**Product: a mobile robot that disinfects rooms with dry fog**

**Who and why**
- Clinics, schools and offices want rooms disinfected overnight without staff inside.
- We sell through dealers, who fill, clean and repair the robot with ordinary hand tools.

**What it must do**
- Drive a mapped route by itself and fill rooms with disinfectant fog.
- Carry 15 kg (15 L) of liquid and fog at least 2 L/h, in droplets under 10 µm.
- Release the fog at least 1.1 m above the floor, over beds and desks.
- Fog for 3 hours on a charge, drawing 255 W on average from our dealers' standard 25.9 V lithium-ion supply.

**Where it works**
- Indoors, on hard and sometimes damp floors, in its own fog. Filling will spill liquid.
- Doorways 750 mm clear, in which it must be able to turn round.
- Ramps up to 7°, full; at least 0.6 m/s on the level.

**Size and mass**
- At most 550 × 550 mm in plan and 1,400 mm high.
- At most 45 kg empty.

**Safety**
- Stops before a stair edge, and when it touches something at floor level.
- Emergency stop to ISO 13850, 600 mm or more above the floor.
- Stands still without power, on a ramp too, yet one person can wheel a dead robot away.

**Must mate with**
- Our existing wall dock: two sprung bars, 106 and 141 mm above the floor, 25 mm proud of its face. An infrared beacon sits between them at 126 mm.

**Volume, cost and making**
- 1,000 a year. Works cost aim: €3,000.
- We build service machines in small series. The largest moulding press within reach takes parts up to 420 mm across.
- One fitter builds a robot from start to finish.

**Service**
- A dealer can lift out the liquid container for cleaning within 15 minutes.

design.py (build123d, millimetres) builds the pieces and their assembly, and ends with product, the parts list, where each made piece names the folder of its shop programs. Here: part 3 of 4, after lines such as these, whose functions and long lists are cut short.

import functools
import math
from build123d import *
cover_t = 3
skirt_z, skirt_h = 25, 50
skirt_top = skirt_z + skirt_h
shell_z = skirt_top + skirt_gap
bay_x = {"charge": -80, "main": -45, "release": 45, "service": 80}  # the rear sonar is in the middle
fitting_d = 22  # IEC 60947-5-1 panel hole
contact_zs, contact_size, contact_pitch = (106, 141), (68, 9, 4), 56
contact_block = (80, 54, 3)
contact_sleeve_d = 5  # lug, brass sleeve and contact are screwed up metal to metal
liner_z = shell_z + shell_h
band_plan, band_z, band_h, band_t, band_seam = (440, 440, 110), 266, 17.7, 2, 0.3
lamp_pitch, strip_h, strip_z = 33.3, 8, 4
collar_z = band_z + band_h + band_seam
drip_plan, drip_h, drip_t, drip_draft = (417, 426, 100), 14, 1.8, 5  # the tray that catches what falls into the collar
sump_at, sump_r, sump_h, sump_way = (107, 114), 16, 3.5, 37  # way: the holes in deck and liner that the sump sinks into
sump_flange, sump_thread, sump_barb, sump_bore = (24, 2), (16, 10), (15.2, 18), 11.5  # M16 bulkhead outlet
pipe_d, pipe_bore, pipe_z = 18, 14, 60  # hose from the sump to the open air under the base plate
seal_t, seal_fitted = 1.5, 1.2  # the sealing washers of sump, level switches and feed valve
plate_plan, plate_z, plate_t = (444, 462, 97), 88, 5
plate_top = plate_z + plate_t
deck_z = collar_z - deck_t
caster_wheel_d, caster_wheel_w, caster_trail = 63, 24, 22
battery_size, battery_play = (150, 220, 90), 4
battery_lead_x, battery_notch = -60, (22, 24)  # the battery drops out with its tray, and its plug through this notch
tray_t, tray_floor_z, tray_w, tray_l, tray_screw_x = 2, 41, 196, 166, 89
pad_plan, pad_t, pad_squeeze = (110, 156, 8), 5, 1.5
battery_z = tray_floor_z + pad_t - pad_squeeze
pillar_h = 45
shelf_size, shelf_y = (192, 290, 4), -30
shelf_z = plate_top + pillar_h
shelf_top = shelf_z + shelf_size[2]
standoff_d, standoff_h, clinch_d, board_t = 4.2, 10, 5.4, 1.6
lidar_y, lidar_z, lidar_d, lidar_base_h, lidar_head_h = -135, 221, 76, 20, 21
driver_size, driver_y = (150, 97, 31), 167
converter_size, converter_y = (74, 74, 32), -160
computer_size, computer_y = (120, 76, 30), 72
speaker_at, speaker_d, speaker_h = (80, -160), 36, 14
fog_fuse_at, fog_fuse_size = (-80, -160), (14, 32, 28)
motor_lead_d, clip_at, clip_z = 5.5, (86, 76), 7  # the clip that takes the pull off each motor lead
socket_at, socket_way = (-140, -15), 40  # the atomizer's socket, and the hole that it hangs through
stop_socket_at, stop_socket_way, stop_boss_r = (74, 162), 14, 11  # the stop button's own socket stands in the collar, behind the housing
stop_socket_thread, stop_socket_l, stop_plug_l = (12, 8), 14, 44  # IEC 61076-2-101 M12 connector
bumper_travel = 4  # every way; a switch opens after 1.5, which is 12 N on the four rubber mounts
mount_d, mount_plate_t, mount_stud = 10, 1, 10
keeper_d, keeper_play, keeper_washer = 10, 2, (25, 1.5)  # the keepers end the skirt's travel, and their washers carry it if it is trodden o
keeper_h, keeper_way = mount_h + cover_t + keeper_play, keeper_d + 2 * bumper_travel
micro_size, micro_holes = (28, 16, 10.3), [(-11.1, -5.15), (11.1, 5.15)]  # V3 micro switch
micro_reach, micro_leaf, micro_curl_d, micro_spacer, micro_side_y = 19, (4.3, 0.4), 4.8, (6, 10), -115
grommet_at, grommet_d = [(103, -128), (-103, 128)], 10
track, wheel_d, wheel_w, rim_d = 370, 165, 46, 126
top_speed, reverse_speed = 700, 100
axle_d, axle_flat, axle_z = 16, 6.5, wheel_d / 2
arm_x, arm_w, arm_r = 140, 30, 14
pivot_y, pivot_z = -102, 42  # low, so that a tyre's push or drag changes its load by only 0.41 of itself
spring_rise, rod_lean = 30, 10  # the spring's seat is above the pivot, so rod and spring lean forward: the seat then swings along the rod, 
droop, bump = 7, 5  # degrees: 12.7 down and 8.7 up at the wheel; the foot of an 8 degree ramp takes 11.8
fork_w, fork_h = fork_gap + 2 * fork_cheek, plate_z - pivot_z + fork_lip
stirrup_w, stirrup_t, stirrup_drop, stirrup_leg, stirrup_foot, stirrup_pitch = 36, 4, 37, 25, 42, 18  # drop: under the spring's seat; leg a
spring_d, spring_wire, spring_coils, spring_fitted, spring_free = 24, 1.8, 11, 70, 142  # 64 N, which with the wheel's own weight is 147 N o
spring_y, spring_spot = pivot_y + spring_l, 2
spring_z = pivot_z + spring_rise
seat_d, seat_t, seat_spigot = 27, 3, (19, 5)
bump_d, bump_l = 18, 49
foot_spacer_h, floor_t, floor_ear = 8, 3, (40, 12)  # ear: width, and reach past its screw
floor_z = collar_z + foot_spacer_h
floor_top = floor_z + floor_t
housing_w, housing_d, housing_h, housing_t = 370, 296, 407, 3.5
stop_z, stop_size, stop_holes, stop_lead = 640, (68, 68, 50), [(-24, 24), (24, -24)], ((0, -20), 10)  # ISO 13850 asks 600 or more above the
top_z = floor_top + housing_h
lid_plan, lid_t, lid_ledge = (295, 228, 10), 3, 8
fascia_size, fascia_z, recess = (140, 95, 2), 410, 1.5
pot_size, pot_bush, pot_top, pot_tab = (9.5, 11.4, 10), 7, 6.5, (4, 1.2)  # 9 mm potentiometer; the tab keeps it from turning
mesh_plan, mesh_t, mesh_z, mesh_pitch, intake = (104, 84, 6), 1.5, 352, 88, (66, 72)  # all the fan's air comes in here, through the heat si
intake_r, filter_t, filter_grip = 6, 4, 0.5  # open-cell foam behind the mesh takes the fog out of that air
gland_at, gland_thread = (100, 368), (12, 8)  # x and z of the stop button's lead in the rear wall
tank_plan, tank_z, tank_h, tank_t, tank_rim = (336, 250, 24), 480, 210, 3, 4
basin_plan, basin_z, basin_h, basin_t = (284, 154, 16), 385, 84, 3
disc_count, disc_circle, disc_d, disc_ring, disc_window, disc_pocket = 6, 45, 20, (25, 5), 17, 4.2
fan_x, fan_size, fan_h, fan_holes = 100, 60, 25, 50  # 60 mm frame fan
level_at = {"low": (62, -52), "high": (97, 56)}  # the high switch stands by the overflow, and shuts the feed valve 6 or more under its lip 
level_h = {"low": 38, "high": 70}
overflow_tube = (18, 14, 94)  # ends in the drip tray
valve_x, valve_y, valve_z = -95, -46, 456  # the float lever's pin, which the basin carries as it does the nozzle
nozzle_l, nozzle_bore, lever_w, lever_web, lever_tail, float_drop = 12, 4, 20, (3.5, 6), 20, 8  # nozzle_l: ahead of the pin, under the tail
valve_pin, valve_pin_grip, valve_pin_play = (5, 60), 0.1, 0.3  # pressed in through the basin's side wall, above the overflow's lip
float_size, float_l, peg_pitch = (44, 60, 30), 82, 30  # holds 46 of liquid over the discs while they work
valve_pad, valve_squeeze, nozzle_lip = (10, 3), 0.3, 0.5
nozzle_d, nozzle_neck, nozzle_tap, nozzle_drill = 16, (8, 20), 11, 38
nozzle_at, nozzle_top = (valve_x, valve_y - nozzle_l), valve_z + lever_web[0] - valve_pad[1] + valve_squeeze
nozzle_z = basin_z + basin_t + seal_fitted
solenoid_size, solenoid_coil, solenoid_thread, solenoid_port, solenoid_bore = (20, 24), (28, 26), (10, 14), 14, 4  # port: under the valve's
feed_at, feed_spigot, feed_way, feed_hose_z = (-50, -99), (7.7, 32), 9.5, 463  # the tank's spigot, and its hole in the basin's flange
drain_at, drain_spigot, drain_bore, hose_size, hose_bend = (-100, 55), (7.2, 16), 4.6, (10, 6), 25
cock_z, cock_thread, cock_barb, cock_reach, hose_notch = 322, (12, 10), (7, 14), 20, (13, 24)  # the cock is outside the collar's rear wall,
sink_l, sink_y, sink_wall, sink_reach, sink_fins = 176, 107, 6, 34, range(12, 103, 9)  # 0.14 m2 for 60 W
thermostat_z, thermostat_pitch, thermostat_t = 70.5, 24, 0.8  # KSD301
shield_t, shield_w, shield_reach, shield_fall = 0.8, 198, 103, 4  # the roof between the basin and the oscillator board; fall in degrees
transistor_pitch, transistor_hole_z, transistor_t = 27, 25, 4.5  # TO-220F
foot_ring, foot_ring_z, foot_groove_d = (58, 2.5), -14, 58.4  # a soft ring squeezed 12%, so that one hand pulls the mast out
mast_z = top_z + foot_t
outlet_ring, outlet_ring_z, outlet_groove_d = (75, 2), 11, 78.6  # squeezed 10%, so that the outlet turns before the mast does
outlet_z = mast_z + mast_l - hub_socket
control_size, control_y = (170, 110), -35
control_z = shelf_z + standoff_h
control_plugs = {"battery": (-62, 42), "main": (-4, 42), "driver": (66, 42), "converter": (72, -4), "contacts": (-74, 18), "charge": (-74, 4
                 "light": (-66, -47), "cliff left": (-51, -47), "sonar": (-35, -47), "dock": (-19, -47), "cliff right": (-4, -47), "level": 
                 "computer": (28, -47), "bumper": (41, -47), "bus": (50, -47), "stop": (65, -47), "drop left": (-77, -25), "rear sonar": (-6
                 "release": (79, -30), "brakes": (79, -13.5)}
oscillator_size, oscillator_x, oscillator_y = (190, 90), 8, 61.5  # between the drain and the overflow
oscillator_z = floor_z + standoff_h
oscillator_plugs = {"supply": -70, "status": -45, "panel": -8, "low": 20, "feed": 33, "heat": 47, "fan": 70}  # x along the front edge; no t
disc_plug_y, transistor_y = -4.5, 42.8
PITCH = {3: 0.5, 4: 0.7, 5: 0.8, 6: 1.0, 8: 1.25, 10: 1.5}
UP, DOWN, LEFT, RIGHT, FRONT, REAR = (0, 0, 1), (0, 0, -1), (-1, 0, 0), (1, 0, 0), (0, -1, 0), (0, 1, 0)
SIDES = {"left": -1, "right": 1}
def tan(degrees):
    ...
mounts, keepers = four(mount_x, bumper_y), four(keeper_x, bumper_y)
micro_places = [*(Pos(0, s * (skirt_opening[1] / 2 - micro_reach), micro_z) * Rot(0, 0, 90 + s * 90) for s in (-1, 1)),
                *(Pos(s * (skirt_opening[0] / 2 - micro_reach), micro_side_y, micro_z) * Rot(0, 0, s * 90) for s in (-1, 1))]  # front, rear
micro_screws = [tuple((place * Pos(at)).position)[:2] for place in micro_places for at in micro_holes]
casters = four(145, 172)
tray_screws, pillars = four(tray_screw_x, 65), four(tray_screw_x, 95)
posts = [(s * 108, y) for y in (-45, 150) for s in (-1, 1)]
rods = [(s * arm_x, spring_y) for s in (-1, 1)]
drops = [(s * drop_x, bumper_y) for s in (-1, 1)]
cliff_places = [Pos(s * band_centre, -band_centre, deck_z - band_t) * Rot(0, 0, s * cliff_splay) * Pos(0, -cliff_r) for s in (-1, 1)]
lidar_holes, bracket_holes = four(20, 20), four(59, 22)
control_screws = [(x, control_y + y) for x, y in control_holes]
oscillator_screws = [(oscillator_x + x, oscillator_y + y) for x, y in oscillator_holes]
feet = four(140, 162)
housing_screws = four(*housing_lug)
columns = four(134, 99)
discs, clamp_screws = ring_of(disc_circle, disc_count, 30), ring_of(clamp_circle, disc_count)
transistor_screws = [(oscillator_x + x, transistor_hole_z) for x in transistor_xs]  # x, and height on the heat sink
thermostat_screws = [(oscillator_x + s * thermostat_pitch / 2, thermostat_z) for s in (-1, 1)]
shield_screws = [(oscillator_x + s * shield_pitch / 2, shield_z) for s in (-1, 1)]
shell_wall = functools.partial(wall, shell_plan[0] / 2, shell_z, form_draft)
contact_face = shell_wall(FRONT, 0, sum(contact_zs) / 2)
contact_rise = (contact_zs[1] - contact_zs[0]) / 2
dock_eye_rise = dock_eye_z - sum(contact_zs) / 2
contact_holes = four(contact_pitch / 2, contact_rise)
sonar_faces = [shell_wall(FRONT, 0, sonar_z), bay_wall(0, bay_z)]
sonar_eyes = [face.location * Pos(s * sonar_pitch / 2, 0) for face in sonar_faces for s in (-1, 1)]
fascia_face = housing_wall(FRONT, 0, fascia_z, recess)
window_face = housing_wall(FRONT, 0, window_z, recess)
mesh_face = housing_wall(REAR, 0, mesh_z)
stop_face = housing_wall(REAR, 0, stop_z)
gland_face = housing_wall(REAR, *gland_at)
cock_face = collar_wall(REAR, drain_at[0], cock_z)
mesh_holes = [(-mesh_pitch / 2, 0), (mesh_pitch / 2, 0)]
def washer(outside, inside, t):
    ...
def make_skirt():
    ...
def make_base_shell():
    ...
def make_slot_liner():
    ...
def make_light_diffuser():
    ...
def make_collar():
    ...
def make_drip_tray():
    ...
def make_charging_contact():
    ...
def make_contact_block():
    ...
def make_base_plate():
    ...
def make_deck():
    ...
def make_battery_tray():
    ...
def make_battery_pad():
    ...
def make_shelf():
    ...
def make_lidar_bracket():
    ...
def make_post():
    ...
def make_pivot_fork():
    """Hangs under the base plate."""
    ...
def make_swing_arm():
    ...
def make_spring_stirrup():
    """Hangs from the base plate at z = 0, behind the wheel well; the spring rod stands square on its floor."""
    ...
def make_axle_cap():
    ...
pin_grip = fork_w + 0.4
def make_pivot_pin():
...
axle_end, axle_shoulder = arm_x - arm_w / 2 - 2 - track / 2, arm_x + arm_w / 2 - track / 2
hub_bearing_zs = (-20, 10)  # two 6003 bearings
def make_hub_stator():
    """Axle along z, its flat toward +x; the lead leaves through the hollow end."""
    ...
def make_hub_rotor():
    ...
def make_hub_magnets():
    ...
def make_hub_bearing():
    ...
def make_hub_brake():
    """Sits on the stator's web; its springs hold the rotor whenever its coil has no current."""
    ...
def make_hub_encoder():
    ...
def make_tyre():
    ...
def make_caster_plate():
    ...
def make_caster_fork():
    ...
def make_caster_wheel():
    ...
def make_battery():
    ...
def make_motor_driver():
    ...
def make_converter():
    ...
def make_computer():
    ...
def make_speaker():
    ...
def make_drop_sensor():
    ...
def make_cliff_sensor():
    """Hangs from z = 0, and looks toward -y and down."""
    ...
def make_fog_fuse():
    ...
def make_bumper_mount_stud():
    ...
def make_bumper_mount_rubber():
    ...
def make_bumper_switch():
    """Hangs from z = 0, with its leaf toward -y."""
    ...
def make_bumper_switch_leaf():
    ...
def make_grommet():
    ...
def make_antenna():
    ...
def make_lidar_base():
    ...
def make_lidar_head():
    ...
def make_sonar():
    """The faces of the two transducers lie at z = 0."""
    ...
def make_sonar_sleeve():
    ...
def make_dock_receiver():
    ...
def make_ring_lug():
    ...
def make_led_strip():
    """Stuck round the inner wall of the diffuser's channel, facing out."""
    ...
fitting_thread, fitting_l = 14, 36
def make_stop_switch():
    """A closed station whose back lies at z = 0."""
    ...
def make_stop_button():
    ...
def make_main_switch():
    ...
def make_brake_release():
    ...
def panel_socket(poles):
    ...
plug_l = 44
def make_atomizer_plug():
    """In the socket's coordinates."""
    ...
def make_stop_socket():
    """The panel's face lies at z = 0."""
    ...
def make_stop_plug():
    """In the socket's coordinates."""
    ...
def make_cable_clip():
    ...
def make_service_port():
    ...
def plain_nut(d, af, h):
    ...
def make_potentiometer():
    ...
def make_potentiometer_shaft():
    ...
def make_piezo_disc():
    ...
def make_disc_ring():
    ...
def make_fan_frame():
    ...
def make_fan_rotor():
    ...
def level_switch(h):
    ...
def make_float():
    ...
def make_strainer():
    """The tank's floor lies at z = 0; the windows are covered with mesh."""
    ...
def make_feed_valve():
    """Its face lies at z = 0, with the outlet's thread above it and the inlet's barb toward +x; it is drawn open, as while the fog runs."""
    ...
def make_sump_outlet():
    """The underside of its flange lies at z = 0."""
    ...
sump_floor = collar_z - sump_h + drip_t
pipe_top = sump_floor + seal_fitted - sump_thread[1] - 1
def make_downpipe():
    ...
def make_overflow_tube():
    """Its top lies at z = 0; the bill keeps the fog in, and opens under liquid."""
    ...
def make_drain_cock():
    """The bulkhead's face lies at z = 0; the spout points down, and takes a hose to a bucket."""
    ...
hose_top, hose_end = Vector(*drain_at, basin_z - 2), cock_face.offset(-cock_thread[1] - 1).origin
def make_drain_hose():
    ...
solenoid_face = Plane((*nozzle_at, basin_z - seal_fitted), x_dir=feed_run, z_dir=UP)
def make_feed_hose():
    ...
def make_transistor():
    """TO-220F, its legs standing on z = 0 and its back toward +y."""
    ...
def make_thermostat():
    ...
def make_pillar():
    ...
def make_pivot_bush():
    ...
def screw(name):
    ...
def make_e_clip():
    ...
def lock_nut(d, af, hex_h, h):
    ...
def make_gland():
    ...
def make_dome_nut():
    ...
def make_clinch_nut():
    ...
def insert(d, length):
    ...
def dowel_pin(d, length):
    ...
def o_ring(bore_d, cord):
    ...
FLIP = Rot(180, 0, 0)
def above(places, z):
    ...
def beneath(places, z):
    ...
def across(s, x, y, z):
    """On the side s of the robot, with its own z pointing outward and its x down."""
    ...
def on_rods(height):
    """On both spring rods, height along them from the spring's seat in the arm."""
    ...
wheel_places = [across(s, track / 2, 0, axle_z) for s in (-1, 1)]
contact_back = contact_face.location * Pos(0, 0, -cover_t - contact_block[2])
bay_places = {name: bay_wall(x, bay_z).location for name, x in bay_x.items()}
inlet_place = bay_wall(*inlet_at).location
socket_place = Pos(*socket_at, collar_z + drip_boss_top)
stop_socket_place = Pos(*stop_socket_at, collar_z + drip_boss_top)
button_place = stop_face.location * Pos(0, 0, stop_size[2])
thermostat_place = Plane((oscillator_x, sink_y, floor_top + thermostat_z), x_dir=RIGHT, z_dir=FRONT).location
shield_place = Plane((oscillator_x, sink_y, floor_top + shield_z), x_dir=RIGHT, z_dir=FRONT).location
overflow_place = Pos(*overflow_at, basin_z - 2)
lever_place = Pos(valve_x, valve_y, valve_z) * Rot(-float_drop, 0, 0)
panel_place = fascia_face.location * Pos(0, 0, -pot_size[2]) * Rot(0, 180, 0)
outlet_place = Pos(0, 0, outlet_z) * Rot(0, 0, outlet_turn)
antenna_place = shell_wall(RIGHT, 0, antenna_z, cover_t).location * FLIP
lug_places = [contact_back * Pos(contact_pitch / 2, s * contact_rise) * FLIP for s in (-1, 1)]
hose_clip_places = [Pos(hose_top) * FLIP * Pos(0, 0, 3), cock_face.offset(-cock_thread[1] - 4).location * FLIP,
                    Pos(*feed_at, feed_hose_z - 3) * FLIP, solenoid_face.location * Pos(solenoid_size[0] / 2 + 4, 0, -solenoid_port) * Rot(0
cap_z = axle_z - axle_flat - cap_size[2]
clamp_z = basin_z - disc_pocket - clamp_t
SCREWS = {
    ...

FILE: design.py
    "Transistor screw": ("ISO7380 M3x10", [Plane((x, sink_y - transistor_t, floor_top + z), z_dir=FRONT).location for x, z in transistor_screws]),
    "Thermostat screw": ("ISO7380 M3x6", [Plane((x, sink_y - thermostat_t, floor_top + z), z_dir=FRONT).location for x, z in thermostat_screws]),
    "Shield screw": ("ISO7380 M3x6", [Plane((x, sink_y - shield_t, floor_top + z), z_dir=FRONT).location for x, z in shield_screws]),
    "Column screw, thread lock": ("ISO7380 M5x16", beneath(columns, floor_z)),
    "Mesh screw": ("ISO7380 M3x6", [mesh_face.location * Pos(x, y, mesh_t) for x, y in mesh_holes]),
    "Stop station screw": ("ISO7380 M4x10", [stop_face.location * Pos(x, y, -housing_t) * FLIP for x, y in stop_holes]),
    "Housing screw": ("ISO7380 M4x10", above(housing_screws, floor_top + housing_t)),
    "Foot screw": ("ISO7380 M4x16", above(feet, floor_top)),
}
# These stand in the disinfectant's fog or under its drips, and are stainless.
STAINLESS = ("Keeper screw, thread lock", "Shell screw", "Collar screw", "Deck screw, thread lock", "Foot screw", "Housing screw", "Mesh screw", "Clamp screw", "Fan screw",
             "Sink screw, thread lock", "Oscillator screw", "Transistor screw", "Thermostat screw", "Shield screw", "Column screw, thread lock", "Stop station screw")


def screws(name):
    standard, places = SCREWS[name]
    return [place * screw(standard) for place in places]


def copies(places, piece):
    return [place * piece for place in places]


if __name__ == "__main__":
    assembly = Compound(children=[
        Pos(0, 0, plate_z) * make_base_plate(),  # Base plate-1
        Pos(0, 0, skirt_z) * make_skirt(),  # Skirt-1
        *copies(above(mounts, plate_z) + beneath(mounts, skirt_top), make_bumper_mount_stud()),  # Bumper mount stud
        *copies(above(mounts, skirt_top + mount_plate_t), make_bumper_mount_rubber()),  # Bumper mount rubber
        *copies(beneath(mounts, skirt_top - cover_t), lock_nut(4, 7, 3.2, 5)),  # Bumper mount nut
        *copies(beneath(keepers, plate_z), washer(keeper_d, 5.3, keeper_h)),  # Keeper
        *copies(beneath(keepers, plate_z - keeper_h), washer(keeper_washer[0], 5.3, keeper_washer[1])),  # Keeper washer
        *copies(micro_places, make_bumper_switch()),  # Bumper switch
        *copies(micro_places, make_bumper_switch_leaf()),  # Bumper switch leaf
        *copies(beneath(micro_screws, plate_z), washer(micro_spacer[0], 3.2, micro_spacer[1])),  # Bumper switch spacer
        *copies(above(grommet_at, plate_z), make_grommet()),  # Grommet
        Pos(0, 0, shell_z) * make_base_shell(),  # Base shell-1
        Pos(0, 0, liner_z) * make_slot_liner(),  # Slot liner-1
        Pos(0, 0, band_z) * make_light_diffuser(),  # Light diffuser-1
        Pos(0, 0, band_z + strip_z) * make_led_strip(),  # LED strip-1
        Pos(0, 0, collar_z) * make_collar(),  # Collar-1
        Pos(0, 0, deck_z) * make_deck(),  # Deck-1
        Pos(0, 0, collar_z) * make_drip_tray(),  # Drip tray-1
        Pos(*sump_at, pipe_z) * make_downpipe(),  # Downpipe-1
        Pos(*sump_at, pipe_top - 3) * FLIP * washer(pipe_d + 1.4, pipe_d - 0.2, 8),  # Downpipe clip-1
        Pos(*sump_at, sump_floor + seal_fitted) * make_sump_outlet(),  # Sump outlet-1
        Pos(*sump_at, sump_floor) * washer(sump_flange[0], sump_thread[0], seal_t),  # Sump seal-1
        Pos(*sump_at, sump_floor - drip_t) * FLIP * plain_nut(sump_thread[0], 22, 4),  # Sump nut-1
        *copies(above(posts, plate_top), make_post()),  # Post
        *copies(above(casters, plate_z), make_caster_plate()),  # Caster plate
        *copies(above(casters, plate_z), make_caster_fork()),  # Caster fork
        *copies([across(1, x, y + caster_trail, caster_wheel_d / 2) for x, y in casters], make_caster_wheel()),  # Caster wheel
        *copies([Pos(s * arm_x, pivot_y, plate_z) for s in (-1, 1)], make_pivot_fork()),  # Pivot fork
        *copies([Pos(s * arm_x, pivot_y, pivot_z) for s in (-1, 1)], make_swing_arm()),  # Swing arm
        *copies([Pos(s * arm_x, 0, 0) * across(t, arm_w / 2, pivot_y, pivot_z) for s in (-1, 1) for t in (-1, 1)], make_pivot_bush()),  # Pivot bush
        *copies([across(s, arm_x - fork_w / 2, pivot_y, pivot_z) for s in (-1, 1)], make_pivot_pin()),  # Pivot pin
        *copies([across(s, arm_x - fork_w / 2 + pin_grip, pivot_y, pivot_z) for s in (-1, 1)], make_e_clip()),  # Pivot clip
        *copies([Pos(s * arm_x, 0, cap_z) for s in (-1, 1)], make_axle_cap()),  # Axle cap
        *copies(wheel_places, make_hub_stator()),  # Hub motor stator
        *copies([p * Pos(0, 0, 2) for p in wheel_places], make_hub_encoder()),  # Hub motor encoder
        *copies([p * Pos(0, 0, -2) * FLIP for p in wheel_places], make_hub_brake()),  # Hub motor brake
        *copies(wheel_places, make_hub_rotor()),  # Hub motor rotor
        *copies([p * Pos(0, 0, -13) for p in wheel_places], make_hub_magnets()),  # Hub motor magnets
        *copies([p * Pos(0, 0, z) for p in wheel_places for z in hub_bearing_zs], make_hub_bearing()),  # Hub motor bearing
        *copies(wheel_places, make_tyre()),  # Tyre
        *copies(above(rods, plate_z), make_spring_stirrup()),  # Spring stirrup
        *copies(on_rods(-stirrup_drop), make_spring_rod()),  # Spring rod
        *copies(on_rods(-stirrup_drop), make_droop_pad()),  # Droop pad
        *copies(on_rods(0), make_suspension_spring()),  # Suspension spring
        *copies(on_rods(spring_fitted - seat_spigot[1] - bump_l), make_bump_stop()),  # Bump stop
        *copies(on_rods(spring_fitted), make_spring_seat()),  # Spring seat
        *copies(on_rods(spring_fitted + seat_t), lock_nut(8, 13, 6.8, 9.2)),  # Preload nut
        Pos(0, 0, tray_floor_z) * make_battery_tray(),  # Battery tray-1
        *copies([Pos(0, 0, tray_floor_z), Pos(0, 0, shelf_z - pad_t)], make_battery_pad()),  # Battery pad
        Pos(0, 0, battery_z) * make_battery(),  # Battery-1
        *copies(above(pillars, plate_top), make_pillar()),  # Shelf pillar
        Pos(0, shelf_y, shelf_z) * make_shelf(),  # Shelf-1
        *copies(above(control_screws, shelf_z) + above(oscillator_screws, floor_z), washer(standoff_d, 3, standoff_h)),  # Standoff
        Pos(0, control_y, control_z) * make_control_board(),  # Control board-1
        Pos(0, computer_y, shelf_top) * make_computer(),  # Navigation computer-1
        *copies([Pos(s * clip_at[0], clip_at[1], shelf_top) for s in (-1, 1)], make_cable_clip()),  # Cable clip
        Pos(0, driver_y, plate_top) * make_motor_driver(),  # Motor driver-1
        Pos(0, converter_y, plate_top) * make_converter(),  # Converter-1
        Pos(*fog_fuse_at, plate_top) * make_fog_fuse(),  # Fog fuse-1
        Pos(*speaker_at, plate_top) * make_speaker(),  # Speaker-1
        *copies(above(drops, plate_top), make_drop_sensor()),  # Drop sensor
        *copies(cliff_places, make_cliff_sensor()),  # Cliff sensor
        Pos(0, lidar_y, shelf_top) * make_lidar_bracket(),  # Lidar bracket-1
        Pos(0, lidar_y, lidar_z) * make_lidar_base(),  # Lidar base-1
        Pos(0, lidar_y, lidar_z + lidar_base_h) * make_lidar_head(),  # Lidar head-1
        *copies([face.location for face in sonar_faces], make_sonar()),  # Sonar
        *copies(sonar_eyes, make_sonar_sleeve()),  # Sonar sleeve
        *copies([contact_face.location * Pos(0, s * contact_rise) for s in (-1, 1)], make_charging_contact()),  # Charging contact
        contact_back * make_contact_block(),  # Contact block-1
        *copies([contact_back * Pos(at) for at in contact_holes], washer(contact_sleeve_d, 3.2, cover_t + contact_block[2])),  # Contact sleeve
        *copies(lug_places, make_ring_lug()),  # Ring lug
        *copies([p * Pos(-contact_pitch, 0) for p in lug_places], washer(7, 3.2, 0.5)),  # Contact washer
        contact_face.location * Pos(0, dock_eye_rise) * make_dock_receiver(),  # Dock receiver-1
        antenna_place * make_antenna(),  # Antenna-1
        stop_face.location * make_stop_switch(),  # Emergency stop switch-1
        button_place * make_stop_button(),  # Emergency stop button-1
        gland_face.location * make_gland(),  # Gland-1
        gland_face.offset(-housing_t).location * FLIP * plain_nut(gland_thread[0], 17, 4),  # Gland nut-1
        stop_socket_place * make_stop_socket(),  # Stop socket-1
        stop_socket_place * Pos(0, 0, -drip_t) * FLIP * plain_nut(stop_socket_thread[0], 17, 3),  # Stop socket nut-1
        stop_socket_place * make_stop_plug(),  # Stop plug-1
        bay_places["release"] * make_brake_release(),  # Brake release-1
        bay_places["main"] * make_main_switch(),  # Main switch-1
        bay_places["charge"] * panel_socket(3),  # Charging socket-1
        bay_places["service"] * make_service_port(),  # Service port-1
        inlet_place * make_stop_socket(),  # Release inlet-1
        inlet_place * Pos(0, 0, -cover_t) * FLIP * plain_nut(stop_socket_thread[0], 17, 3),  # Release inlet nut-1
        socket_place * panel_socket(4),  # Atomizer socket-1
        socket_place * make_atomizer_plug(),  # Atomizer plug-1

        *copies([p * Pos(0, 0, -cover_t) * FLIP for p in bay_places.values()] + [socket_place * Pos(0, 0, -drip_t) * FLIP], plain_nut(fitting_d, 27, 4)),  # Panel nut
        *copies(above(feet, collar_z), washer(14, 4.3, foot_spacer_h)),  # Foot spacer
        Pos(0, 0, floor_z) * make_atomizer_floor(),  # Atomizer floor-1
        *copies(beneath(housing_screws, floor_z), make_clinch_nut()),  # Clinch nut
        Pos(oscillator_x, oscillator_y, oscillator_z) * make_oscillator_board(),  # Oscillator board-1
        *copies([Pos(x, oscillator_y + transistor_y, oscillator_z + board_t) for x, z in transistor_screws], make_transistor()),  # Oscillator transistor
        Pos(0, sink_y, floor_top) * make_heat_sink(),  # Heat sink-1
        thermostat_place * make_thermostat(),  # Thermostat-1
        shield_place * make_drip_shield(),  # Drip shield-1
        *copies(above(columns, floor_top), make_tank_column()),  # Tank column
        Pos(0, 0, basin_z) * make_basin(),  # Basin-1
        *copies(above(columns, basin_z + basin_h), make_dome_nut()),  # Dome nut
        overflow_place * make_overflow_tube(),  # Overflow tube-1
        overflow_place * FLIP * Pos(0, 0, 3) * washer(overflow_tube[0] + 1.4, overflow_tube[0] - 0.2, 8),  # Overflow clip-1
        *copies(above(discs, basin_z - 2.7), make_piezo_disc()),  # Piezo disc
        *copies(above(discs, basin_z), make_disc_ring()),  # Disc seal
        Pos(0, 0, clamp_z) * make_disc_clamp(),  # Disc clamp-1
        Pos(fan_x, 0, basin_z - fan_h) * make_fan_frame(),  # Fan frame-1
        Pos(fan_x, 0, basin_z - fan_h) * make_fan_rotor(),  # Fan rotor-1
        Pos(*level_at["low"], basin_z + basin_t + seal_fitted) * level_switch(level_h["low"]),  # Low level switch-1
        Pos(*level_at["high"], basin_z + basin_t + seal_fitted) * level_switch(level_h["high"]),  # High level switch-1
        *copies(above(level_at.values(), basin_z + basin_t), washer(14, 8, seal_t)),  # Level switch seal
        *copies(beneath(level_at.values(), basin_z), plain_nut(8, 13, 4)),  # Level switch nut
        cock_face.location * make_drain_cock(),  # Drain cock-1
        cock_face.offset(-cover_t).location * FLIP * plain_nut(cock_thread[0], 17, 4),  # Drain cock nut-1
        Pos(hose_top) * make_drain_hose(),  # Drain hose-1
        solenoid_face.location * make_feed_valve(),  # Feed valve-1
        *copies(above([nozzle_at], basin_z + basin_t) + beneath([nozzle_at], basin_z), washer(nozzle_d, solenoid_thread[0], seal_t)),  # Feed valve seal
        Pos(*nozzle_at, nozzle_z) * make_nozzle(),  # Nozzle-1
        Pos(*feed_at, feed_hose_z) * make_feed_hose(),  # Feed hose-1
        *copies(hose_clip_places, washer(hose_size[0] + 1.4, hose_size[0] - 0.2, 6)),  # Hose clip
        Pos(0, 0, basin_z + basin_h) * make_basin_gasket(),  # Basin gasket-1
        Pos(0, 0, tank_z) * make_tank(),  # Tank-1
        Pos(0, 0, tank_z + tank_h) * make_tank_gasket(),  # Tank gasket-1
        Pos(*feed_at, tank_z + tank_t) * make_strainer(),  # Strainer-1
        lever_place * make_float_lever(),  # Float lever-1
        lever_place * Pos(0, -nozzle_l, lever_web[0] - valve_pad[1]) * make_valve_pad(),  # Valve pad-1
        lever_place * Pos(0, float_l, lever_web[0]) * make_float(),  # Float-1
        across(1, valve_pin_x, valve_y, valve_z) * dowel_pin(*valve_pin),  # Float pin-1
        Pos(0, 0, floor_top) * make_housing(),  # Housing-1
        window_face.location * make_level_window(),  # Level window-1
        fascia_face.location * make_fascia(),  # Fascia-1
        fascia_face.location * make_potentiometer(),  # Potentiometer-1
        fascia_face.location * make_potentiometer_shaft(),  # Potentiometer shaft-1
        fascia_face.location * Pos(0, 0, fascia_size[2]) * plain_nut(pot_bush, 10, 2),  # Potentiometer nut-1
        fascia_face.location * Pos(0, 0, knob_lift) * make_knob(),  # Knob-1
        panel_place * make_panel_board(),  # Panel board-1
        mesh_face.location * make_intake_mesh(),  # Intake mesh-1
        mesh_face.offset(-filter_t).location * make_intake_filter(),  # Intake filter-1
        *copies([Plane((mesh_face.location * Pos(p)).position + Vector(0, -0.1, 0), z_dir=REAR).location for p in mesh_holes], insert(3, 3)),  # Mesh insert
        Pos(0, 0, top_z - lid_t) * make_lid(),  # Lid-1
        Pos(0, 0, top_z) * make_mast_foot(),  # Mast foot-1
        Pos(0, 0, top_z + foot_ring_z) * o_ring(*foot_ring),  # Foot O-ring-1
        Pos(0, 0, mast_z) * make_mast(),  # Mast-1
        *copies([outlet_place, outlet_place * Rot(0, 0, 180)], make_outlet_half()),  # Outlet half
        Pos(0, 0, outlet_z + outlet_ring_z) * o_ring(*outlet_ring),  # Outlet O-ring-1
        *screws("Keeper screw, thread lock"),  # Keeper screw, thread lock
        *screws("Bumper switch screw, thread lock"),  # Bumper switch screw, thread lock
        *screws("Caster screw, thread lock"),  # Caster screw, thread lock
        *screws("Tray screw, thread lock"),  # Tray screw, thread lock
        *screws("Pillar screw"),  # Pillar screw
        *screws("Fork screw"),  # Fork screw
        *screws("Rod screw"),  # Rod screw
        *screws("Stirrup screw, thread lock"),  # Stirrup screw, thread lock
        *screws("Cap screw, thread lock"),  # Cap screw, thread lock
        *screws("Unit screw, thread lock"),  # Unit screw, thread lock
        *screws("Drop sensor screw"),  # Drop sensor screw
        *screws("Shelf screw"),  # Shelf screw
        *screws("Control board screw"),  # Control board screw
        *screws("Computer screw, thread lock"),  # Computer screw, thread lock
        *screws("Lidar screw"),  # Lidar screw
        *screws("Bracket screw, thread lock"),  # Bracket screw, thread lock
        *screws("Post screw"),  # Post screw
        *screws("Contact screw"),  # Contact screw
        *screws("Shell screw"),  # Shell screw
        *screws("Diffuser screw"),  # Diffuser screw
        *screws("Liner screw"),  # Liner screw
        *screws("Cliff sensor screw"),  # Cliff sensor screw
        *screws("Deck screw, thread lock"),  # Deck screw, thread lock
        *screws("Collar screw"),  # Collar screw
        *screws("Clamp screw"),  # Clamp screw
        *screws("Fan screw"),  # Fan screw
        *screws("Sink screw, thread lock"),  # Sink screw, thread lock
        *screws("Oscillator screw"),  # Oscillator screw
        *screws("Transistor screw"),  # Transistor screw
        *screws("Thermostat screw"),  # Thermostat screw
        *screws("Shield screw"),  # Shield screw
        *screws("Column screw, thread lock"),  # Column screw, thread lock
        *screws("Mesh screw"),  # Mesh screw
        *screws("Stop station screw"),  # Stop station screw
        *screws("Housing screw"),  # Housing screw
        *screws("Foot screw"),  # Foot screw
    ])

    def each(name, count=None):
        return [f"{name}-{k + 1}" for k in range(count or len(SCREWS[name][1]))]

    def made(name, material, finish, **more):
        return {name: {"folder": name.lower().replace(" ", "_"), "material": material, "finish": finish, **more}}

    def bought(name, what, finish=None, grams=None, **more):
        return {name: {"bought": what, **({"finish": finish} if finish else {}), **({"grams": grams} if grams else {}), **more}}

    def thread(male, d, pitch, z0, z1, at=(0, 0)):
        return {"male": male, "d": d, "pitch": pitch, "from": [*at, z0], "to": [*at, z1]}

    def put(names, way=UP, travel=40, **more):
        return {"put": [names] if isinstance(names, str) else names, "from": list(way), "travel": travel, **more}

    def drive_in(name, way=UP, pick=slice(None), travel=20):
        return put(each(name)[pick], way, travel)

    def hinge(name, on, moves, at, axis, **more):
        return {"name": name, "type": "hinge", "on": on, "moves": moves, "at": list(at), "axis": list(axis), **more}

    def spot(place, x=0, y=0, z=0):
        return tuple((place * Pos(x, y, z)).position)

    def cable(d, colour, *corners, start="frame", end="frame"):
        """A cable along straight runs, bent at three diameters or more."""
        points = [Vector(p) for p in corners]
        ways = [(b - a).normalized() for a, b in zip(points, points[1:])]
        through = [[start, points[0], ways[0]]]
        for point, before, after in zip(points[1:], ways, ways[1:]):
            reach = 3.2 * d * tan(before.get_angle(after) / 2)
            through += [["frame", point - before * reach, before], ["frame", point + after * reach, after]]
        through.append([end, points[-1], ways[-1]])
        return {"d": d, "finish": colour + " rubber", "through": [[body, [round(v, 2) for v in p], [round(v, 3) for v in way]] for body, p, way in through]}

    def rise(plug, z):
        """From a plug of the control board straight up to z."""
        foot = spot(Pos(0, control_y, control_z), *control_plugs[plug], board_t)
        return foot, (*foot[:2], z)

    def drip_loop(plug, z):
        """Out of a plug of the oscillator board, down in front of the drip shield's lip, and up to z."""
        x, y, level = oscillator_x + oscillator_plugs[plug], oscillator_y - oscillator_size[1] / 2, oscillator_z + board_t + 2.6
        return (x, y + 3, level), (x, y - 8, level), (x, y - 34, floor_top + 3), (x, y - 50, z)

    def into(place, depth, run):
        """Square into the back of a fitting."""
        return spot(place, z=-depth - run), spot(place, z=-depth)

    def onto(x, y, top, z):
        """Down from z onto a unit's top."""
        return (x, y, z), (x, y, top)

    STEEL, ALLOY, SHEET = "mild steel S235", "aluminium 6061-T6", "aluminium 5052-H32"
    WHITE, BLACK = "#f0f0f4 plastic", "black plastic"
    HUB = "hub motor 6.5 inch, brushless 24 V 150 W, 5 N m, with spring-applied brake 24 V 6 W 5 N m, 4096 count encoder, Hall sensors and lip seal"
    CASTER = "swivel castor 63 mm, polyurethane wheel, 50 kg"
    LIDAR = "lidar scanner 360 degrees 25 m, 5 V 2 W, with motor and encoder"
    FAN = "fan 60 x 25 with brushless motor and Hall sensor, 48 V 3 W, IP55"
    STOP = "emergency stop button in its surface box 68 x 68, IP65, latching, 24 V 3 A"
    POT = "potentiometer 5k RD901F, 9 mm, 6 mm D shaft"
    COUPLING = "keyed panel connector 22 mm with its latching plug, 4 poles, IP67, 60 V 10 A"
    STOP_COUPLING = "M12 panel connector with its plug, A-coded, IP67, 60 V 4 A"
    MOUNT = "rubber mount 10 x 13 with two M4 studs, 45 Shore A, 2 N/mm in shear"
    MICRO = "V3 micro switch with a long leaf, opens when pressed, IP67, 30 V 0.1 A"
    DISC = "piezo atomizer disc 20 mm 1.7 MHz in its silicone ring"
    panel_thread = [thread(True, fitting_d, 1, 0, -fitting_thread)]
    level_thread = [thread(True, 8, 1.25, 0, -13)]
    oscillator = Pos(oscillator_x, oscillator_y, oscillator_z)
    coil_foot = spot(solenoid_face.location, -solenoid_coil[0], 0, -solenoid_port - solenoid_coil[1] / 2)
    feed_way_in = tuple(solenoid_face.x_dir)
    micro_back, lane_y, lane_z = micro_size[1] / 2, -135, plate_z - 6
    driver_top, computer_top = plate_top + driver_size[2], shelf_top + computer_size[2]
    converter_z, lead_z = plate_top + 20, shelf_top + clip_z
    socket_low, socket_high = spot(socket_place, z=-fitting_l)[2], spot(socket_place, z=plug_l)[2]
    shell_way = {way: tuple(shell_wall(way, 0, 0).z_dir) for way in (LEFT, RIGHT, FRONT, REAR)}
    shell_inside = {way: tuple(-Vector(v)) for way, v in shell_way.items()}
    face_way, mesh_way = tuple(fascia_face.z_dir), tuple(mesh_face.z_dir)
    stop_lead_end = spot(stop_face.location, *stop_lead[0])
    rod_up, rod_down = (spot(Rot(rod_lean, 0, 0), z=s) for s in (1, -1))
    lever_down = tuple(-Plane(lever_place).z_dir)
    standoffs = each("Standoff", len(control_screws + oscillator_screws))
    shelf_standoffs, floor_standoffs = standoffs[:len(control_screws)], standoffs[len(control_screws):]
    caster_names = ["front left", "front right", "rear left", "rear right"]

    def to_micro(k, x):
        """Square into the back of a bumper switch."""
        return [spot(micro_places[k], x, micro_back + run, -micro_size[2] / 2) for run in (12, 0)]

    def stator(k):
        return [f"Hub motor stator-{k}", f"Hub motor encoder-{k}", f"Hub motor brake-{k}"]

    def rotor(k):
        return [f"Hub motor rotor-{k}", f"Hub motor magnets-{k}", f"Tyre-{k}", f"Hub motor bearing-{2 * k - 1}", f"Hub motor bearing-{2 * k}"]

    def drive_steps(k, side):
        s = SIDES[side]
        return [{"group": f"{side} drive", "steps": [
                    put(f"Swing arm-{k}"), put(f"Pivot bush-{2 * k - 1}", LEFT, 20), put(f"Pivot bush-{2 * k}", RIGHT, 20),
                    put(stator(k) + rotor(k), DOWN, 140), put(f"Axle cap-{k}", DOWN, 20), drive_in("Cap screw, thread lock", DOWN, slice(2 * k - 2, 2 * k))]},
                put(f"@{side} drive", DOWN, 170), put(f"Pivot pin-{k}", (-s, 0, 0), 65), put(f"Pivot clip-{k}", UP, 25),
                {"group": f"{side} stirrup", "steps": [
                    put(f"Spring stirrup-{k}"), put(f"Spring rod-{k}", rod_up, 60), drive_in("Rod screw", rod_down, slice(k - 1, k)), put(f"Droop pad-{k}", rod_up, 140)]},
                put(f"@{side} stirrup", rod_down, 140), drive_in("Stirrup screw, thread lock", DOWN, slice(2 * k - 2, 2 * k))]

    product = {
        "name": "Dry-fog disinfection mobile robot",
        "yearly": 1000,
        "pieces": {
            **made("Skirt", "ABS", WHITE), **made("Base shell", "ABS V0", WHITE), **made("Slot liner", "ABS", BLACK),
            **made("Collar", "ABS", WHITE), **made("Light diffuser", "PC", "#2414e8 plastic"),
            **made("Charging contact", "brass C260", "nickel"), **made("Contact block", "ABS V0", BLACK), **made("Drip tray", "ABS", WHITE),
            **made("Base plate", "high-strength steel S420MC", "black paint"), **made("Deck", STEEL, "white paint"), **made("Battery tray", STEEL, "black paint"),
            **made("Battery pad", "foam", "black foam"), **made("Shelf", SHEET, "aluminium"), **made("Lidar bracket", SHEET, "aluminium"), **made("Post", "free-cutting steel 11SMnPb30", "zinc steel"),
            **made("Pivot fork", ALLOY, "aluminium"), **made("Swing arm", ALLOY, "aluminium"), **made("Axle cap", STEEL, "zinc steel"), **made("Spring stirrup", STEEL, "zinc steel"),
            **made("Pivot pin", "stainless steel 303", "stainless steel"), **made("Spring rod", "free-cutting steel 11SMnPb30", "zinc steel"),
            **made("Spring seat", "acetal (POM)", BLACK), **made("Suspension spring", "spring steel", "steel"),
            **made("Bump stop", "rubber NR", "black rubber"), **made("Droop pad", "rubber NR", "black rubber"),
            **made("Control board", "FR4", "green"), **made("Oscillator board", "FR4", "green"), **made("Panel board", "FR4", "green"),
            **made("Atomizer floor", SHEET, "aluminium"), **made("Heat sink", "aluminium 6063-T6", "aluminium"), **made("Tank column", ALLOY, "aluminium"),
            **made("Basin", "PP", "#d8dcdc plastic"), **made("Tank", "PP", "#d8dcdc plastic"), **made("Basin gasket", "foam", "black foam"), **made("Tank gasket", "foam", "black foam"),
            **made("Disc clamp", "stainless steel 304", "stainless steel"), **made("Float lever", "PP", "#d8dcdc plastic"), **made("Valve pad", "silicone", "red rubber"),
            **made("Nozzle", "PVC", "grey plastic"), **made("Drip shield", "stainless steel 304", "stainless steel"), **made("Intake filter", "foam", "dark grey foam"),
            **made("Housing", "ABS", WHITE), **made("Lid", "ABS", "#26262a plastic"), **made("Level window", "acrylic", "#241c2c plastic"),
            **made("Fascia", "acrylic", "#0c0c10 plastic"), **made("Knob", "ABS", WHITE), **made("Intake mesh", "ABS", WHITE),
            **made("Mast foot", "ABS", WHITE), **made("Mast", "PVC", WHITE), **made("Outlet half", "ABS", WHITE),
            **bought("Hub motor stator", HUB, "steel", 1500, material="steel"), **bought("Hub motor encoder", HUB, "green plastic", 15), **bought("Hub motor brake", HUB, "blackened steel", 240, material="steel"),
            **bought("Hub motor rotor", HUB, "black paint", 700, material="aluminium"), **bought("Hub motor magnets", HUB, "nickel", 235),
            **bought("Hub motor bearing", HUB, "steel", 40, material="steel"), **bought("Tyre", HUB, "black rubber", 450, material="rubber"),
            **bought("Caster plate", CASTER, "zinc steel", 150, material="steel"), **bought("Caster fork", CASTER, "zinc steel", 135, material="steel"),
            **bought("Caster wheel", CASTER, "#6a2a2a plastic", 90, material="TPU"),
            **bought("Pivot bush", "flanged plain bearing 12 x 14 x 12", "bronze", 6, material="sintered bronze"),
            **bought("Pivot clip", "DIN6799 9"), **bought("Preload nut", "ISO7040 M8"), **bought("Standoff", "STANDOFF M3x10"), **bought("Clinch nut", "CLINCH M4", "stainless steel", material="stainless steel 304"),
            **bought("Shelf pillar", "hexagon spacer M5 x 45, female ends", "zinc steel", 26, material="steel", threads=[thread(False, 5, 0.8, 0, 14), thread(False, 5, 0.8, pillar_h, pillar_h - 14)]),
            **bought("Foot spacer", "round spacer 4.3 x 14 x 8", "aluminium", 3, material="aluminium"),
            **bought("Battery", "lithium-ion battery 25.9 V 35 Ah with protection board, thermistor and XT60 socket", "blue plastic", 4900),
            **bought("Motor driver", "two-channel servo driver 24 V 2 x 15 A, 30 A peak, RS485", "black paint", 450),
            **bought("Converter", "step-up converter 24 V to 48 V 5 A", "aluminium", 300),
            **bought("Fog fuse", "screw-down fuse holder with a blade fuse 58 V 7.5 A", BLACK, 18),
            **bought("Bumper mount stud", MOUNT, "zinc steel", 1.6, material="steel", threads=[thread(True, 4, 0.7, 0, mount_stud)]),
            **bought("Bumper mount rubber", MOUNT, "black rubber", 1, material="rubber NR"), **bought("Bumper mount nut", "ISO10511 M4", "stainless steel", material="stainless steel 316"),
            **bought("Keeper", "round spacer 5.3 x 10 x 18", "aluminium", 3, material="aluminium"),
            **bought("Keeper washer", "mudguard washer 5.3 x 25 x 1.5", "stainless steel", 5.5, material="stainless steel 304"),
            **bought("Bumper switch", MICRO, BLACK, 7), **bought("Bumper switch leaf", MICRO, "stainless steel", 0.5, material="stainless spring steel 301", flexible=True),
            **bought("Bumper switch spacer", "round spacer 3.2 x 6 x 10", "aluminium", 0.5, material="aluminium"), **bought("Grommet", "push-in grommet 4 x 10 for 5 mm plate", "black rubber", 1, material="rubber"),
            **bought("Navigation computer", "quad-core computer 5 V 8 W with Wi-Fi and inertial unit, cased", "dark grey paint", 300),
            **bought("Lidar base", LIDAR, BLACK, 110, threads=[thread(False, 3, 0.5, 0, 6, at) for at in lidar_holes]), **bought("Lidar head", LIDAR, BLACK, 80),
            **bought("Sonar", "ultrasonic range sensor 40 kHz 5 V, two 14 mm transducers", BLACK, 15), **bought("Sonar sleeve", "sleeve grommet 14 x 17", "black rubber", 1, material="rubber"),
            **bought("Dock receiver", "infrared receiver 38 kHz 5 V, 10 mm barrel", "#3a3a3a plastic", 3), **bought("Drop sensor", "infrared drop sensor 5 V", BLACK, 5),
            **bought("Cliff sensor", "time-of-flight range sensor 5 V, 1.3 m, 18 degree beam, in a 30 degree housing", BLACK, 7),
            **bought("Speaker", "speaker 36 mm 8 ohm 2 W", BLACK, 25), **bought("Antenna", "self-adhesive Wi-Fi antenna", BLACK, 2),
            **bought("LED strip", "self-adhesive LED strip, blue, IP65, 24 V 5 W, 30 lamps a metre", "#8080ff plastic", 35, flexible=True),
            **bought("Ring lug", "crimp ring terminal M3", "tin", 1, material="copper"), **bought("Contact washer", "ISO7089 M3"), **bought("Contact sleeve", "round spacer 3.2 x 5 x 6", "nickel", 0.6, material="brass"),
            **bought("Emergency stop switch", STOP, "yellow plastic", 140, threads=[thread(False, 4, 0.7, 0, 8, at) for at in stop_holes]), **bought("Emergency stop button", STOP, "red plastic", 10),
            **bought("Main switch", "rotary battery switch 22 mm, 32 V 40 A", BLACK, 45, threads=panel_thread),
            **bought("Brake release", "selector switch 22 mm, two positions, 1 NC and 2 NO contacts, 30 V 2 A", "yellow plastic", 25, threads=panel_thread),
            **bought("Stop socket", STOP_COUPLING, "nickel", 15, threads=[thread(True, stop_socket_thread[0], 1, 0, -stop_socket_thread[1])]), **bought("Stop plug", STOP_COUPLING, BLACK, 15),
            **bought("Stop socket nut", "thin panel nut M12 x 1", "nickel", 3, material="brass", threads=[thread(False, stop_socket_thread[0], 1, 0, 3)]),
            **bought("Release inlet", "M12 panel connector, B-coded, potted, IP67, 60 V 4 A", "nickel", 15, threads=[thread(True, stop_socket_thread[0], 1, 0, -stop_socket_thread[1])]),
            **bought("Release inlet nut", "thin panel nut M12 x 1", "nickel", 3, material="brass", threads=[thread(False, stop_socket_thread[0], 1, 0, 3)]),
            **bought("Gland", "GLAND M12"), **bought("Gland nut", "gland nut M12 x 1.5", "grey plastic", 1, material="PA6", threads=[thread(False, gland_thread[0], 1.5, 0, 4)]),
            **bought("Charging socket", "keyed panel socket 22 mm, 30 V 10 A", "nickel", 30, threads=panel_thread),
            **bought("Atomizer socket", COUPLING, "nickel", 30, threads=panel_thread), **bought("Atomizer plug", COUPLING, BLACK, 25),
            **bought("Cable clip", "self-adhesive cable clip 5.5 mm", "white plastic", 1, material="PA6"),
            **bought("Service port", "panel network socket 22 mm", BLACK, 20, threads=panel_thread),
            **bought("Panel nut", "panel nut M22 x 1", "nickel", 8, material="brass", threads=[thread(False, fitting_d, 1, 0, 4)]),
            **bought("Oscillator transistor", "NPN transistor MJE13007, insulated TO-220F", BLACK, 2), **bought("Thermostat", "bimetal thermostat KSD301, opens at 85 C", BLACK, 5),
            **bought("Piezo disc", DISC, "nickel", 3), **bought("Disc seal", DISC, "white rubber", 1.5, material="silicone"),
            **bought("Fan frame", FAN, BLACK, 50), **bought("Fan rotor", FAN, BLACK, 20),
            **bought("Low level switch", "reed float switch M8 x 38, 100 V 0.5 A", "white plastic", 10, material="PP", threads=level_thread),
            **bought("High level switch", "reed float switch M8 x 70, opens as it rises, 100 V 0.5 A", "white plastic", 12, material="PP", threads=level_thread),
            **bought("Level switch seal", "sealing washer 8 x 14 x 1.5", "white rubber", 0.2, material="silicone"), **bought("Level switch nut", "ISO4035 M8", "stainless steel", material="stainless steel 316"),
            **bought("Float", "closed-cell float 44 x 60 x 30", "white plastic", 3, material="foam"), **bought("Float pin", "ISO2338 5x60", "stainless steel", material="stainless steel 316"),
            **bought("Drain cock", "bulkhead elbow drain cock M12 x 1 with 6 mm barbs", "white plastic", 8, material="PP", threads=[thread(True, cock_thread[0], 1, 0, -cock_thread[1])]),
            **bought("Drain cock nut", "panel nut M12 x 1", "white plastic", 1, material="PP", threads=[thread(False, cock_thread[0], 1, 0, 4)]),
            **bought("Drain hose", "silicone hose 6 x 10", "white rubber", 12, material="silicone"), **bought("Hose clip", "spring hose clip 10 mm", "stainless steel", 1, material="stainless steel 304"),
            **bought("Feed valve", "direct-acting solenoid valve 48 V 4 W, shut without current, FKM seat, 4 mm bore, M10 bulkhead outlet, 6 mm barb", "white plastic", 75,
                     threads=[thread(True, solenoid_thread[0], PITCH[solenoid_thread[0]], 0, solenoid_thread[1])]),
            **bought("Feed valve seal", "sealing washer 10 x 16 x 1.5", "white rubber", 0.2, material="silicone"), **bought("Feed hose", "silicone hose 6 x 10", "white rubber", 8, material="silicone"),
            **bought("Sump outlet", "flanged bulkhead outlet M16 x 1.5 with a 14 mm barb", "white plastic", 4, material="PP", threads=[thread(True, sump_thread[0], 1.5, 0, -sump_thread[1])]),
            **bought("Sump seal", "sealing washer 16 x 24 x 1.5", "white rubber", 0.5, material="silicone"),
            **bought("Sump nut", "panel nut M16 x 1.5", "white plastic", 1, material="PP", threads=[thread(False, sump_thread[0], 1.5, 0, 4)]),
            **bought("Downpipe", "silicone hose 14 x 18", "white rubber", 25, material="silicone"), **bought("Downpipe clip", "spring hose clip 18 mm", "stainless steel", 2, material="stainless steel 304"),
            **bought("Overflow tube", "silicone drain tube 14 x 18 with a duckbill end", "white rubber", 11, material="silicone"),
            **bought("Overflow clip", "spring hose clip 18 mm", "stainless steel", 2, material="stainless steel 304"),
            **bought("Strainer", "push-in strainer 10 mm, 0.3 mm stainless mesh in a silicone cage", "white rubber", 2, material="silicone"),
            **bought("Dome nut", "DIN1587 M5", "stainless steel", material="stainless steel 316"), **bought("Mesh insert", "INSERT M3x3"),
            **bought("Potentiometer", POT, "zinc steel", 6, threads=[thread(True, pot_bush, 0.75, 0, 7)]), **bought("Potentiometer shaft", POT, "aluminium", 2),
            **bought("Potentiometer nut", "panel nut M7 x 0.75", "zinc steel", 1, material="steel", threads=[thread(False, pot_bush, 0.75, 0, 2)]),
            **bought("Foot O-ring", "ORING 58x2.5", material="silicone"), **bought("Outlet O-ring", "ORING 75x2", material="silicone"),  # 50 Shore A
            **{name: {"bought": standard} for name, (standard, places) in SCREWS.items() if name not in STAINLESS},
            **{name: {"bought": SCREWS[name][0], "material": "stainless steel 316", "finish": "stainless steel"} for name in STAINLESS},
        },
        "bodies": {
            "frame": ["Base plate-1"], "bumper": ["Skirt-1", *each("Bumper mount stud", 8)[4:], *each("Bumper mount nut", 4)],
            **{f"{side} arm": [f"Swing arm-{k}", f"Pivot bush-{2 * k - 1}", f"Pivot bush-{2 * k}", f"Axle cap-{k}", f"Cap screw, thread lock-{2 * k - 1}", f"Cap screw, thread lock-{2 * k}", *stator(k)] for k, side in enumerate(SIDES, 1)},
            **{f"{side} wheel": rotor(k) for k, side in enumerate(SIDES, 1)},
            **{f"{name} fork": [f"Caster fork-{k}"] for k, name in enumerate(caster_names, 1)},
            **{f"{name} caster": [f"Caster wheel-{k}"] for k, name in enumerate(caster_names, 1)},
            "lidar": ["Lidar head-1"], "fan": ["Fan rotor-1"], "knob": ["Knob-1", "Potentiometer shaft-1"], "stop button": ["Emergency stop button-1"],
            "float": ["Float lever-1", "Valve pad-1", "Float-1"], "lid": ["Lid-1"], "mast": ["Mast foot-1", "Foot O-ring-1", "Mast-1"],
            "outlet": [*each("Outlet half", 2), "Outlet O-ring-1"],
        },
        "joins": [
            *[[f"Pivot bush-{k}", f"Swing arm-{(k + 1) // 2}", "press"] for k in range(1, 5)],
            *[[f"{name}-{k}", f"Spring rod-{k}", "press"] for name in ("Bump stop", "Droop pad") for k in (1, 2)],
            ["Battery pad-1", "Battery tray-1", "glue"], ["Battery pad-2", "Shelf-1", "glue"], ["LED strip-1", "Light diffuser-1", "glue"], ["Antenna-1", "Base shell-1", "glue"],
            *[[name, "Shelf-1", "glue"] for name in each("Cable clip", 2)],
            *[[name, "Shelf-1", "press"] for name in shelf_standoffs], *[[name, "Atomizer floor-1", "press"] for name in floor_standoffs + each("Clinch nut", 4)],
            *[[name, other, "press"] for k, name in enumerate(each("Sonar sleeve", 4)) for other in ("Base shell-1", f"Sonar-{k // 2 + 1}")],
            ["Dock receiver-1", "Contact block-1", "glue"],
            *[[name, "Oscillator board-1", "solder"] for name in each("Oscillator transistor", disc_count)],
            ["Drip tray-1", "Deck-1", "glue"],  # transfer tape
            ["Downpipe-1", "Sump outlet-1", "press"], ["Downpipe clip-1", "Downpipe-1", "clamp"], ["Intake filter-1", "Housing-1", "press"],
            ["Float pin-1", "Basin-1", "press"], ["Strainer-1", "Tank-1", "press"], ["Overflow tube-1", "Basin-1", "press"], ["Overflow clip-1", "Overflow tube-1", "clamp"],
            # the knurled inserts are pressed in hot, and the plastic flows round them
            *[[name, "Housing-1", "press"] for name in each("Mesh insert", 2)],
            *[["Drain hose-1", spigot, "press"] for spigot in ("Basin-1", "Drain cock-1")], *[[name, "Drain hose-1", "clamp"] for name in each("Hose clip", 2)],
            *[["Feed hose-1", spigot, "press"] for spigot in ("Tank-1", "Feed valve-1")], *[[name, "Feed hose-1", "clamp"] for name in each("Hose clip", 4)[2:]],
            ["Valve pad-1", "Float lever-1", "press"], ["Float-1", "Float lever-1", "press"],
            ["Level window-1", "Housing-1", "glue"], ["Fascia-1", "Housing-1", "glue"], ["Panel board-1", "Potentiometer-1", "solder"], ["Knob-1", "Potentiometer shaft-1", "press"],
            ["Mast-1", "Mast foot-1", "glue"],  # solvent cement
            ["Outlet half-1", "Outlet half-2", "weld"],  # ultrasonic
        ],
        "joints": [
            *[hinge(f"{side} suspension", "frame", f"{side} arm", (s * arm_x, pivot_y, pivot_z), RIGHT, range=[-droop, bump]) for side, s in SIDES.items()],
            *[hinge(f"{side} wheel", f"{side} arm", f"{side} wheel", (s * track / 2, 0, axle_z), RIGHT) for side, s in SIDES.items()],
            *[hinge(f"{name} swivel", "frame", f"{name} fork", (x, y, plate_z - 9), UP) for name, (x, y) in zip(caster_names, casters)],
            *[hinge(f"{name} caster", f"{name} fork", f"{name} caster", (x, y + caster_trail, caster_wheel_d / 2), RIGHT) for name, (x, y) in zip(caster_names, casters)],
            # the skirt gives as far sideways as it does fore and aft
            {"name": "bumper", "type": "slide", "on": "frame", "moves": "bumper", "at": [0, 0, skirt_top], "axis": REAR, "range": [-bumper_travel, bumper_travel]},
            hinge("lidar", "frame", "lidar", (0, lidar_y, lidar_z + lidar_base_h), UP),
            hinge("fan", "frame", "fan", (fan_x, 0, basin_z - fan_h / 2), UP),
            hinge("knob", "frame", "knob", fascia_face.origin, face_way, range=[-150, 150], holds_by=["Potentiometer-1", "Potentiometer shaft-1"]),
            hinge("float valve", "frame", "float", (valve_x, valve_y, valve_z), RIGHT, range=[0, float_drop], holds_by="load"),
            # the button latches when pushed, and a twist lets it go
            {"name": "stop button", "type": "slide", "on": "frame", "moves": "stop button", "at": spot(button_place), "axis": tuple(-stop_face.z_dir), "range": [0, 4],
             "holds_by": ["Emergency stop switch-1", "Emergency stop button-1"]},
            # the mast is pulled out against its O-ring's friction, and can be turned in its socket too
            {"name": "mast", "type": "slide", "on": "frame", "moves": "mast", "at": [0, 0, top_z], "axis": UP, "range": [0, 80], "loose": True},
            {"name": "lid", "type": "slide", "on": "frame", "moves": "lid", "at": [0, 0, top_z], "axis": UP, "range": [0, 20], "loose": True, "after": {"mast": 80}},
            hinge("outlet", "mast", "outlet", (0, 0, outlet_z + outlet_ring_z), UP, lifts_off=True, holds_by=["Outlet O-ring-1", "Mast-1"]),
        ],
        "stops": [
            *[{"joint": f"{side} suspension", "at": at, "between": [f"Swing arm-{k}", f"{stop}-{k}"]} for k, side in enumerate(SIDES, 1) for at, stop in ((bump, "Bump stop"), (-droop, "Droop pad"))],
            {"joint": "float valve", "at": float_drop, "between": ["Valve pad-1", "Nozzle-1"]}, {"joint": "float valve", "at": 0, "between": ["Float lever-1", "Basin-1"]},
            {"joint": "stop button", "at": 4, "between": ["Emergency stop button-1", "Emergency stop switch-1"]},
            *[{"joint": "bumper", "at": s * bumper_travel, "between": ["Skirt-1", "Keeper-1"]} for s in (-1, 1)],
        ],
        "bends": [*[[name, "Skirt-1"] for name in each("Bumper switch leaf", 4)], *[[f"Bumper mount rubber-{k}", f"Bumper mount stud-{k + 4}"] for k in range(1, 5)]],
        "springs": [{"copy": f"Suspension spring-{k}", "from": [f"{side} arm", [s * arm_x, spring_y, spring_z]], "to": ["frame", spot(on_rods(spring_fitted)[k - 1])]} for k, (side, s) in enumerate(SIDES.items(), 1)],
        "drives": [
            *[{"joint": f"{side} wheel", "by": [f"Hub motor stator-{k}", f"Hub motor rotor-{k}"], "rated": 5, "peak": 12, "speed": round(math.degrees(top_speed / axle_z)), "brake": True} for k, side in enumerate(SIDES, 1)],
            {"joint": "lidar", "by": ["Lidar base-1", "Lidar head-1"], "rated": 0.01, "peak": 0.02, "speed": 3600},
            {"joint": "fan", "by": ["Fan frame-1", "Fan rotor-1"], "rated": 0.004, "peak": 0.008, "speed": 18000},
        ],
        "rolls": {"along": FRONT, "wheels": [*[[f"{side} wheel", f"Tyre-{k}"] for k, side in enumerate(SIDES, 1)], *[[f"{name} caster", f"Caster wheel-{k}"] for k, name in enumerate(caster_names, 1)]]},
        "tools": [{"on": "Tank-1", "at": [0, 0, tank_z + tank_h / 2], "payload_kg": 15}],
        "carries": [{"on": ["Tank-1"], "newtons": 150}],
        # Rails
        #   25.9 V, 22 A steady and 34 A at the motors' peak: battery, 30 A blade fuse and 40 A main switch to the control board.
        #     Contacts and socket charge it at 5 A through a 7 A fuse; the socket has one diode, the bare contacts have two in series.
        #   25.9 V drive rail, 20 A steady and 33 A peak: behind the 35 A stop relay K1; it feeds the motor driver and the fog relay K2.
        #     The stop loop runs through the stop button and the brake release, and feeds K1's coil, the pre-charge and the brakes, each through a transistor of its own.
        #     On a start order the microcontroller charges the rail through a resistor, closes K1, ends the pre-charge and lifts the brakes. At a cliff, a bump or a silent
        #     computer, and when its watchdog resets it, all three are off: the rail is dead, and one that stays live is read as a welded contact.
        #   25.9 V release feed, 0.5 A: from the battery through a 1 A fuse of its own, ahead of main fuse and switch. Turned, the brake release breaks the stop loop and puts
        #     this feed on both brakes, so that the robot can be pushed. The controller stops work at 23 V, which leaves some hours of release.
        #     A portable 24 V pack can feed the brake release too, through the release inlet. The battery's feed and the inlet's lead have a diode each, so that neither feeds the other.
        #   48 V, 4.2 A: converter, behind K2 and a 12 A fuse; then through the 7.5 A fog fuse and the atomizer socket to the oscillator board, whose inlet has a 6.3 A fuse and each stage one of 1 A.
        #   6.5 V, 0.5 A: step-down module on the oscillator board, for the stages' bias and the tank's lamp.
        #   5 V, 3 A: step-down converter on the control board, for its microcontroller, the sensors and the computer; it stays on at a stop.
        # Loads and inputs
        #   Hub motors (12 A peak each), with their encoders and Hall sensors: motor driver, one lead each; the driver takes its orders over RS485.
        #   Brakes (0.25 A each): control board, by two cores that run on from the driver's end of each motor lead.
        #   Lidar, speaker, antenna, service port: computer.
        #   Sonars, dock receiver, cliff and drop sensors, the four bumper switches in series, light band, both chargers' voltages: control board.
        #   Stop button: control board, by a lead and an M12 coupling that serve nothing else, so that the robot stands when that plug is out.
        #   Level signal: from the oscillator board through the atomizer socket to the control board.
        #   Six discs (0.65 A each), fan, knob, the low level switch in series with the thermostat, and the feed valve (0.08 A) in series with the high level switch: oscillator board.
        # Each line is one sheathed cable with all its cores, without its plugs, its ties and the loops that let shell, deck, basin and housing lift off
        "cables": [
            cable(7, "red", (battery_lead_x, -battery_size[1] / 2, 112), (battery_lead_x, -134, 112), (-107, -134, 112), (-107, -134, 205), *rise("battery", 205)[::-1]),
            cable(7, "red", *rise("main", 218), (bay_x["main"], 100, 218), *into(bay_places["main"], fitting_l, 25)),
            cable(7, "red", *rise("driver", 205), *onto(60, 135, driver_top, 205)),

            cable(3, "grey", *rise("bus", 195), (78, 30, 195), *onto(70, 125, driver_top, 195)),
            *[cable(motor_lead_d, "black", (s * (track / 2 + axle_end), 0, axle_z), (s * 105, 0, axle_z), (s * 105, 0, 178), (s * clip_at[0], 34, 178), (s * clip_at[0], 58, lead_z),
                    (s * clip_at[0], 112, lead_z), *onto(s * 40, 132, driver_top, lead_z), start=f"{side} arm") for side, s in SIDES.items()],
            cable(5, "red", *rise("converter", 185), (72, -105, 185), (104, -145, 185), (104, -145, converter_z), (converter_size[0] / 2, -145, converter_z)),
            cable(5, "orange", (-converter_size[0] / 2, converter_y, converter_z), (fog_fuse_at[0] + fog_fuse_size[0] / 2, fog_fuse_at[1], converter_z)),
            cable(5, "orange", (fog_fuse_at[0] - fog_fuse_size[0] / 2, fog_fuse_at[1], converter_z), (-106, fog_fuse_at[1], converter_z), (-106, fog_fuse_at[1], 222), (-80, -25, 222),
                  *onto(socket_at[0], socket_at[1] - 3, socket_low, 222)),
            cable(2.5, "grey", *rise("level", 230), *onto(socket_at[0], socket_at[1] + 4, socket_low, 230)),
            cable(3.5, "yellow", *rise("stop", 212), (62, -20, 212), *onto(*stop_socket_at, spot(stop_socket_place, z=-stop_socket_l)[2], 212)),
            cable(5, "yellow", *rise("release", 216), (82, 20, 216), (bay_x["release"], 110, 216), *into(bay_places["release"], fitting_l, 25)),
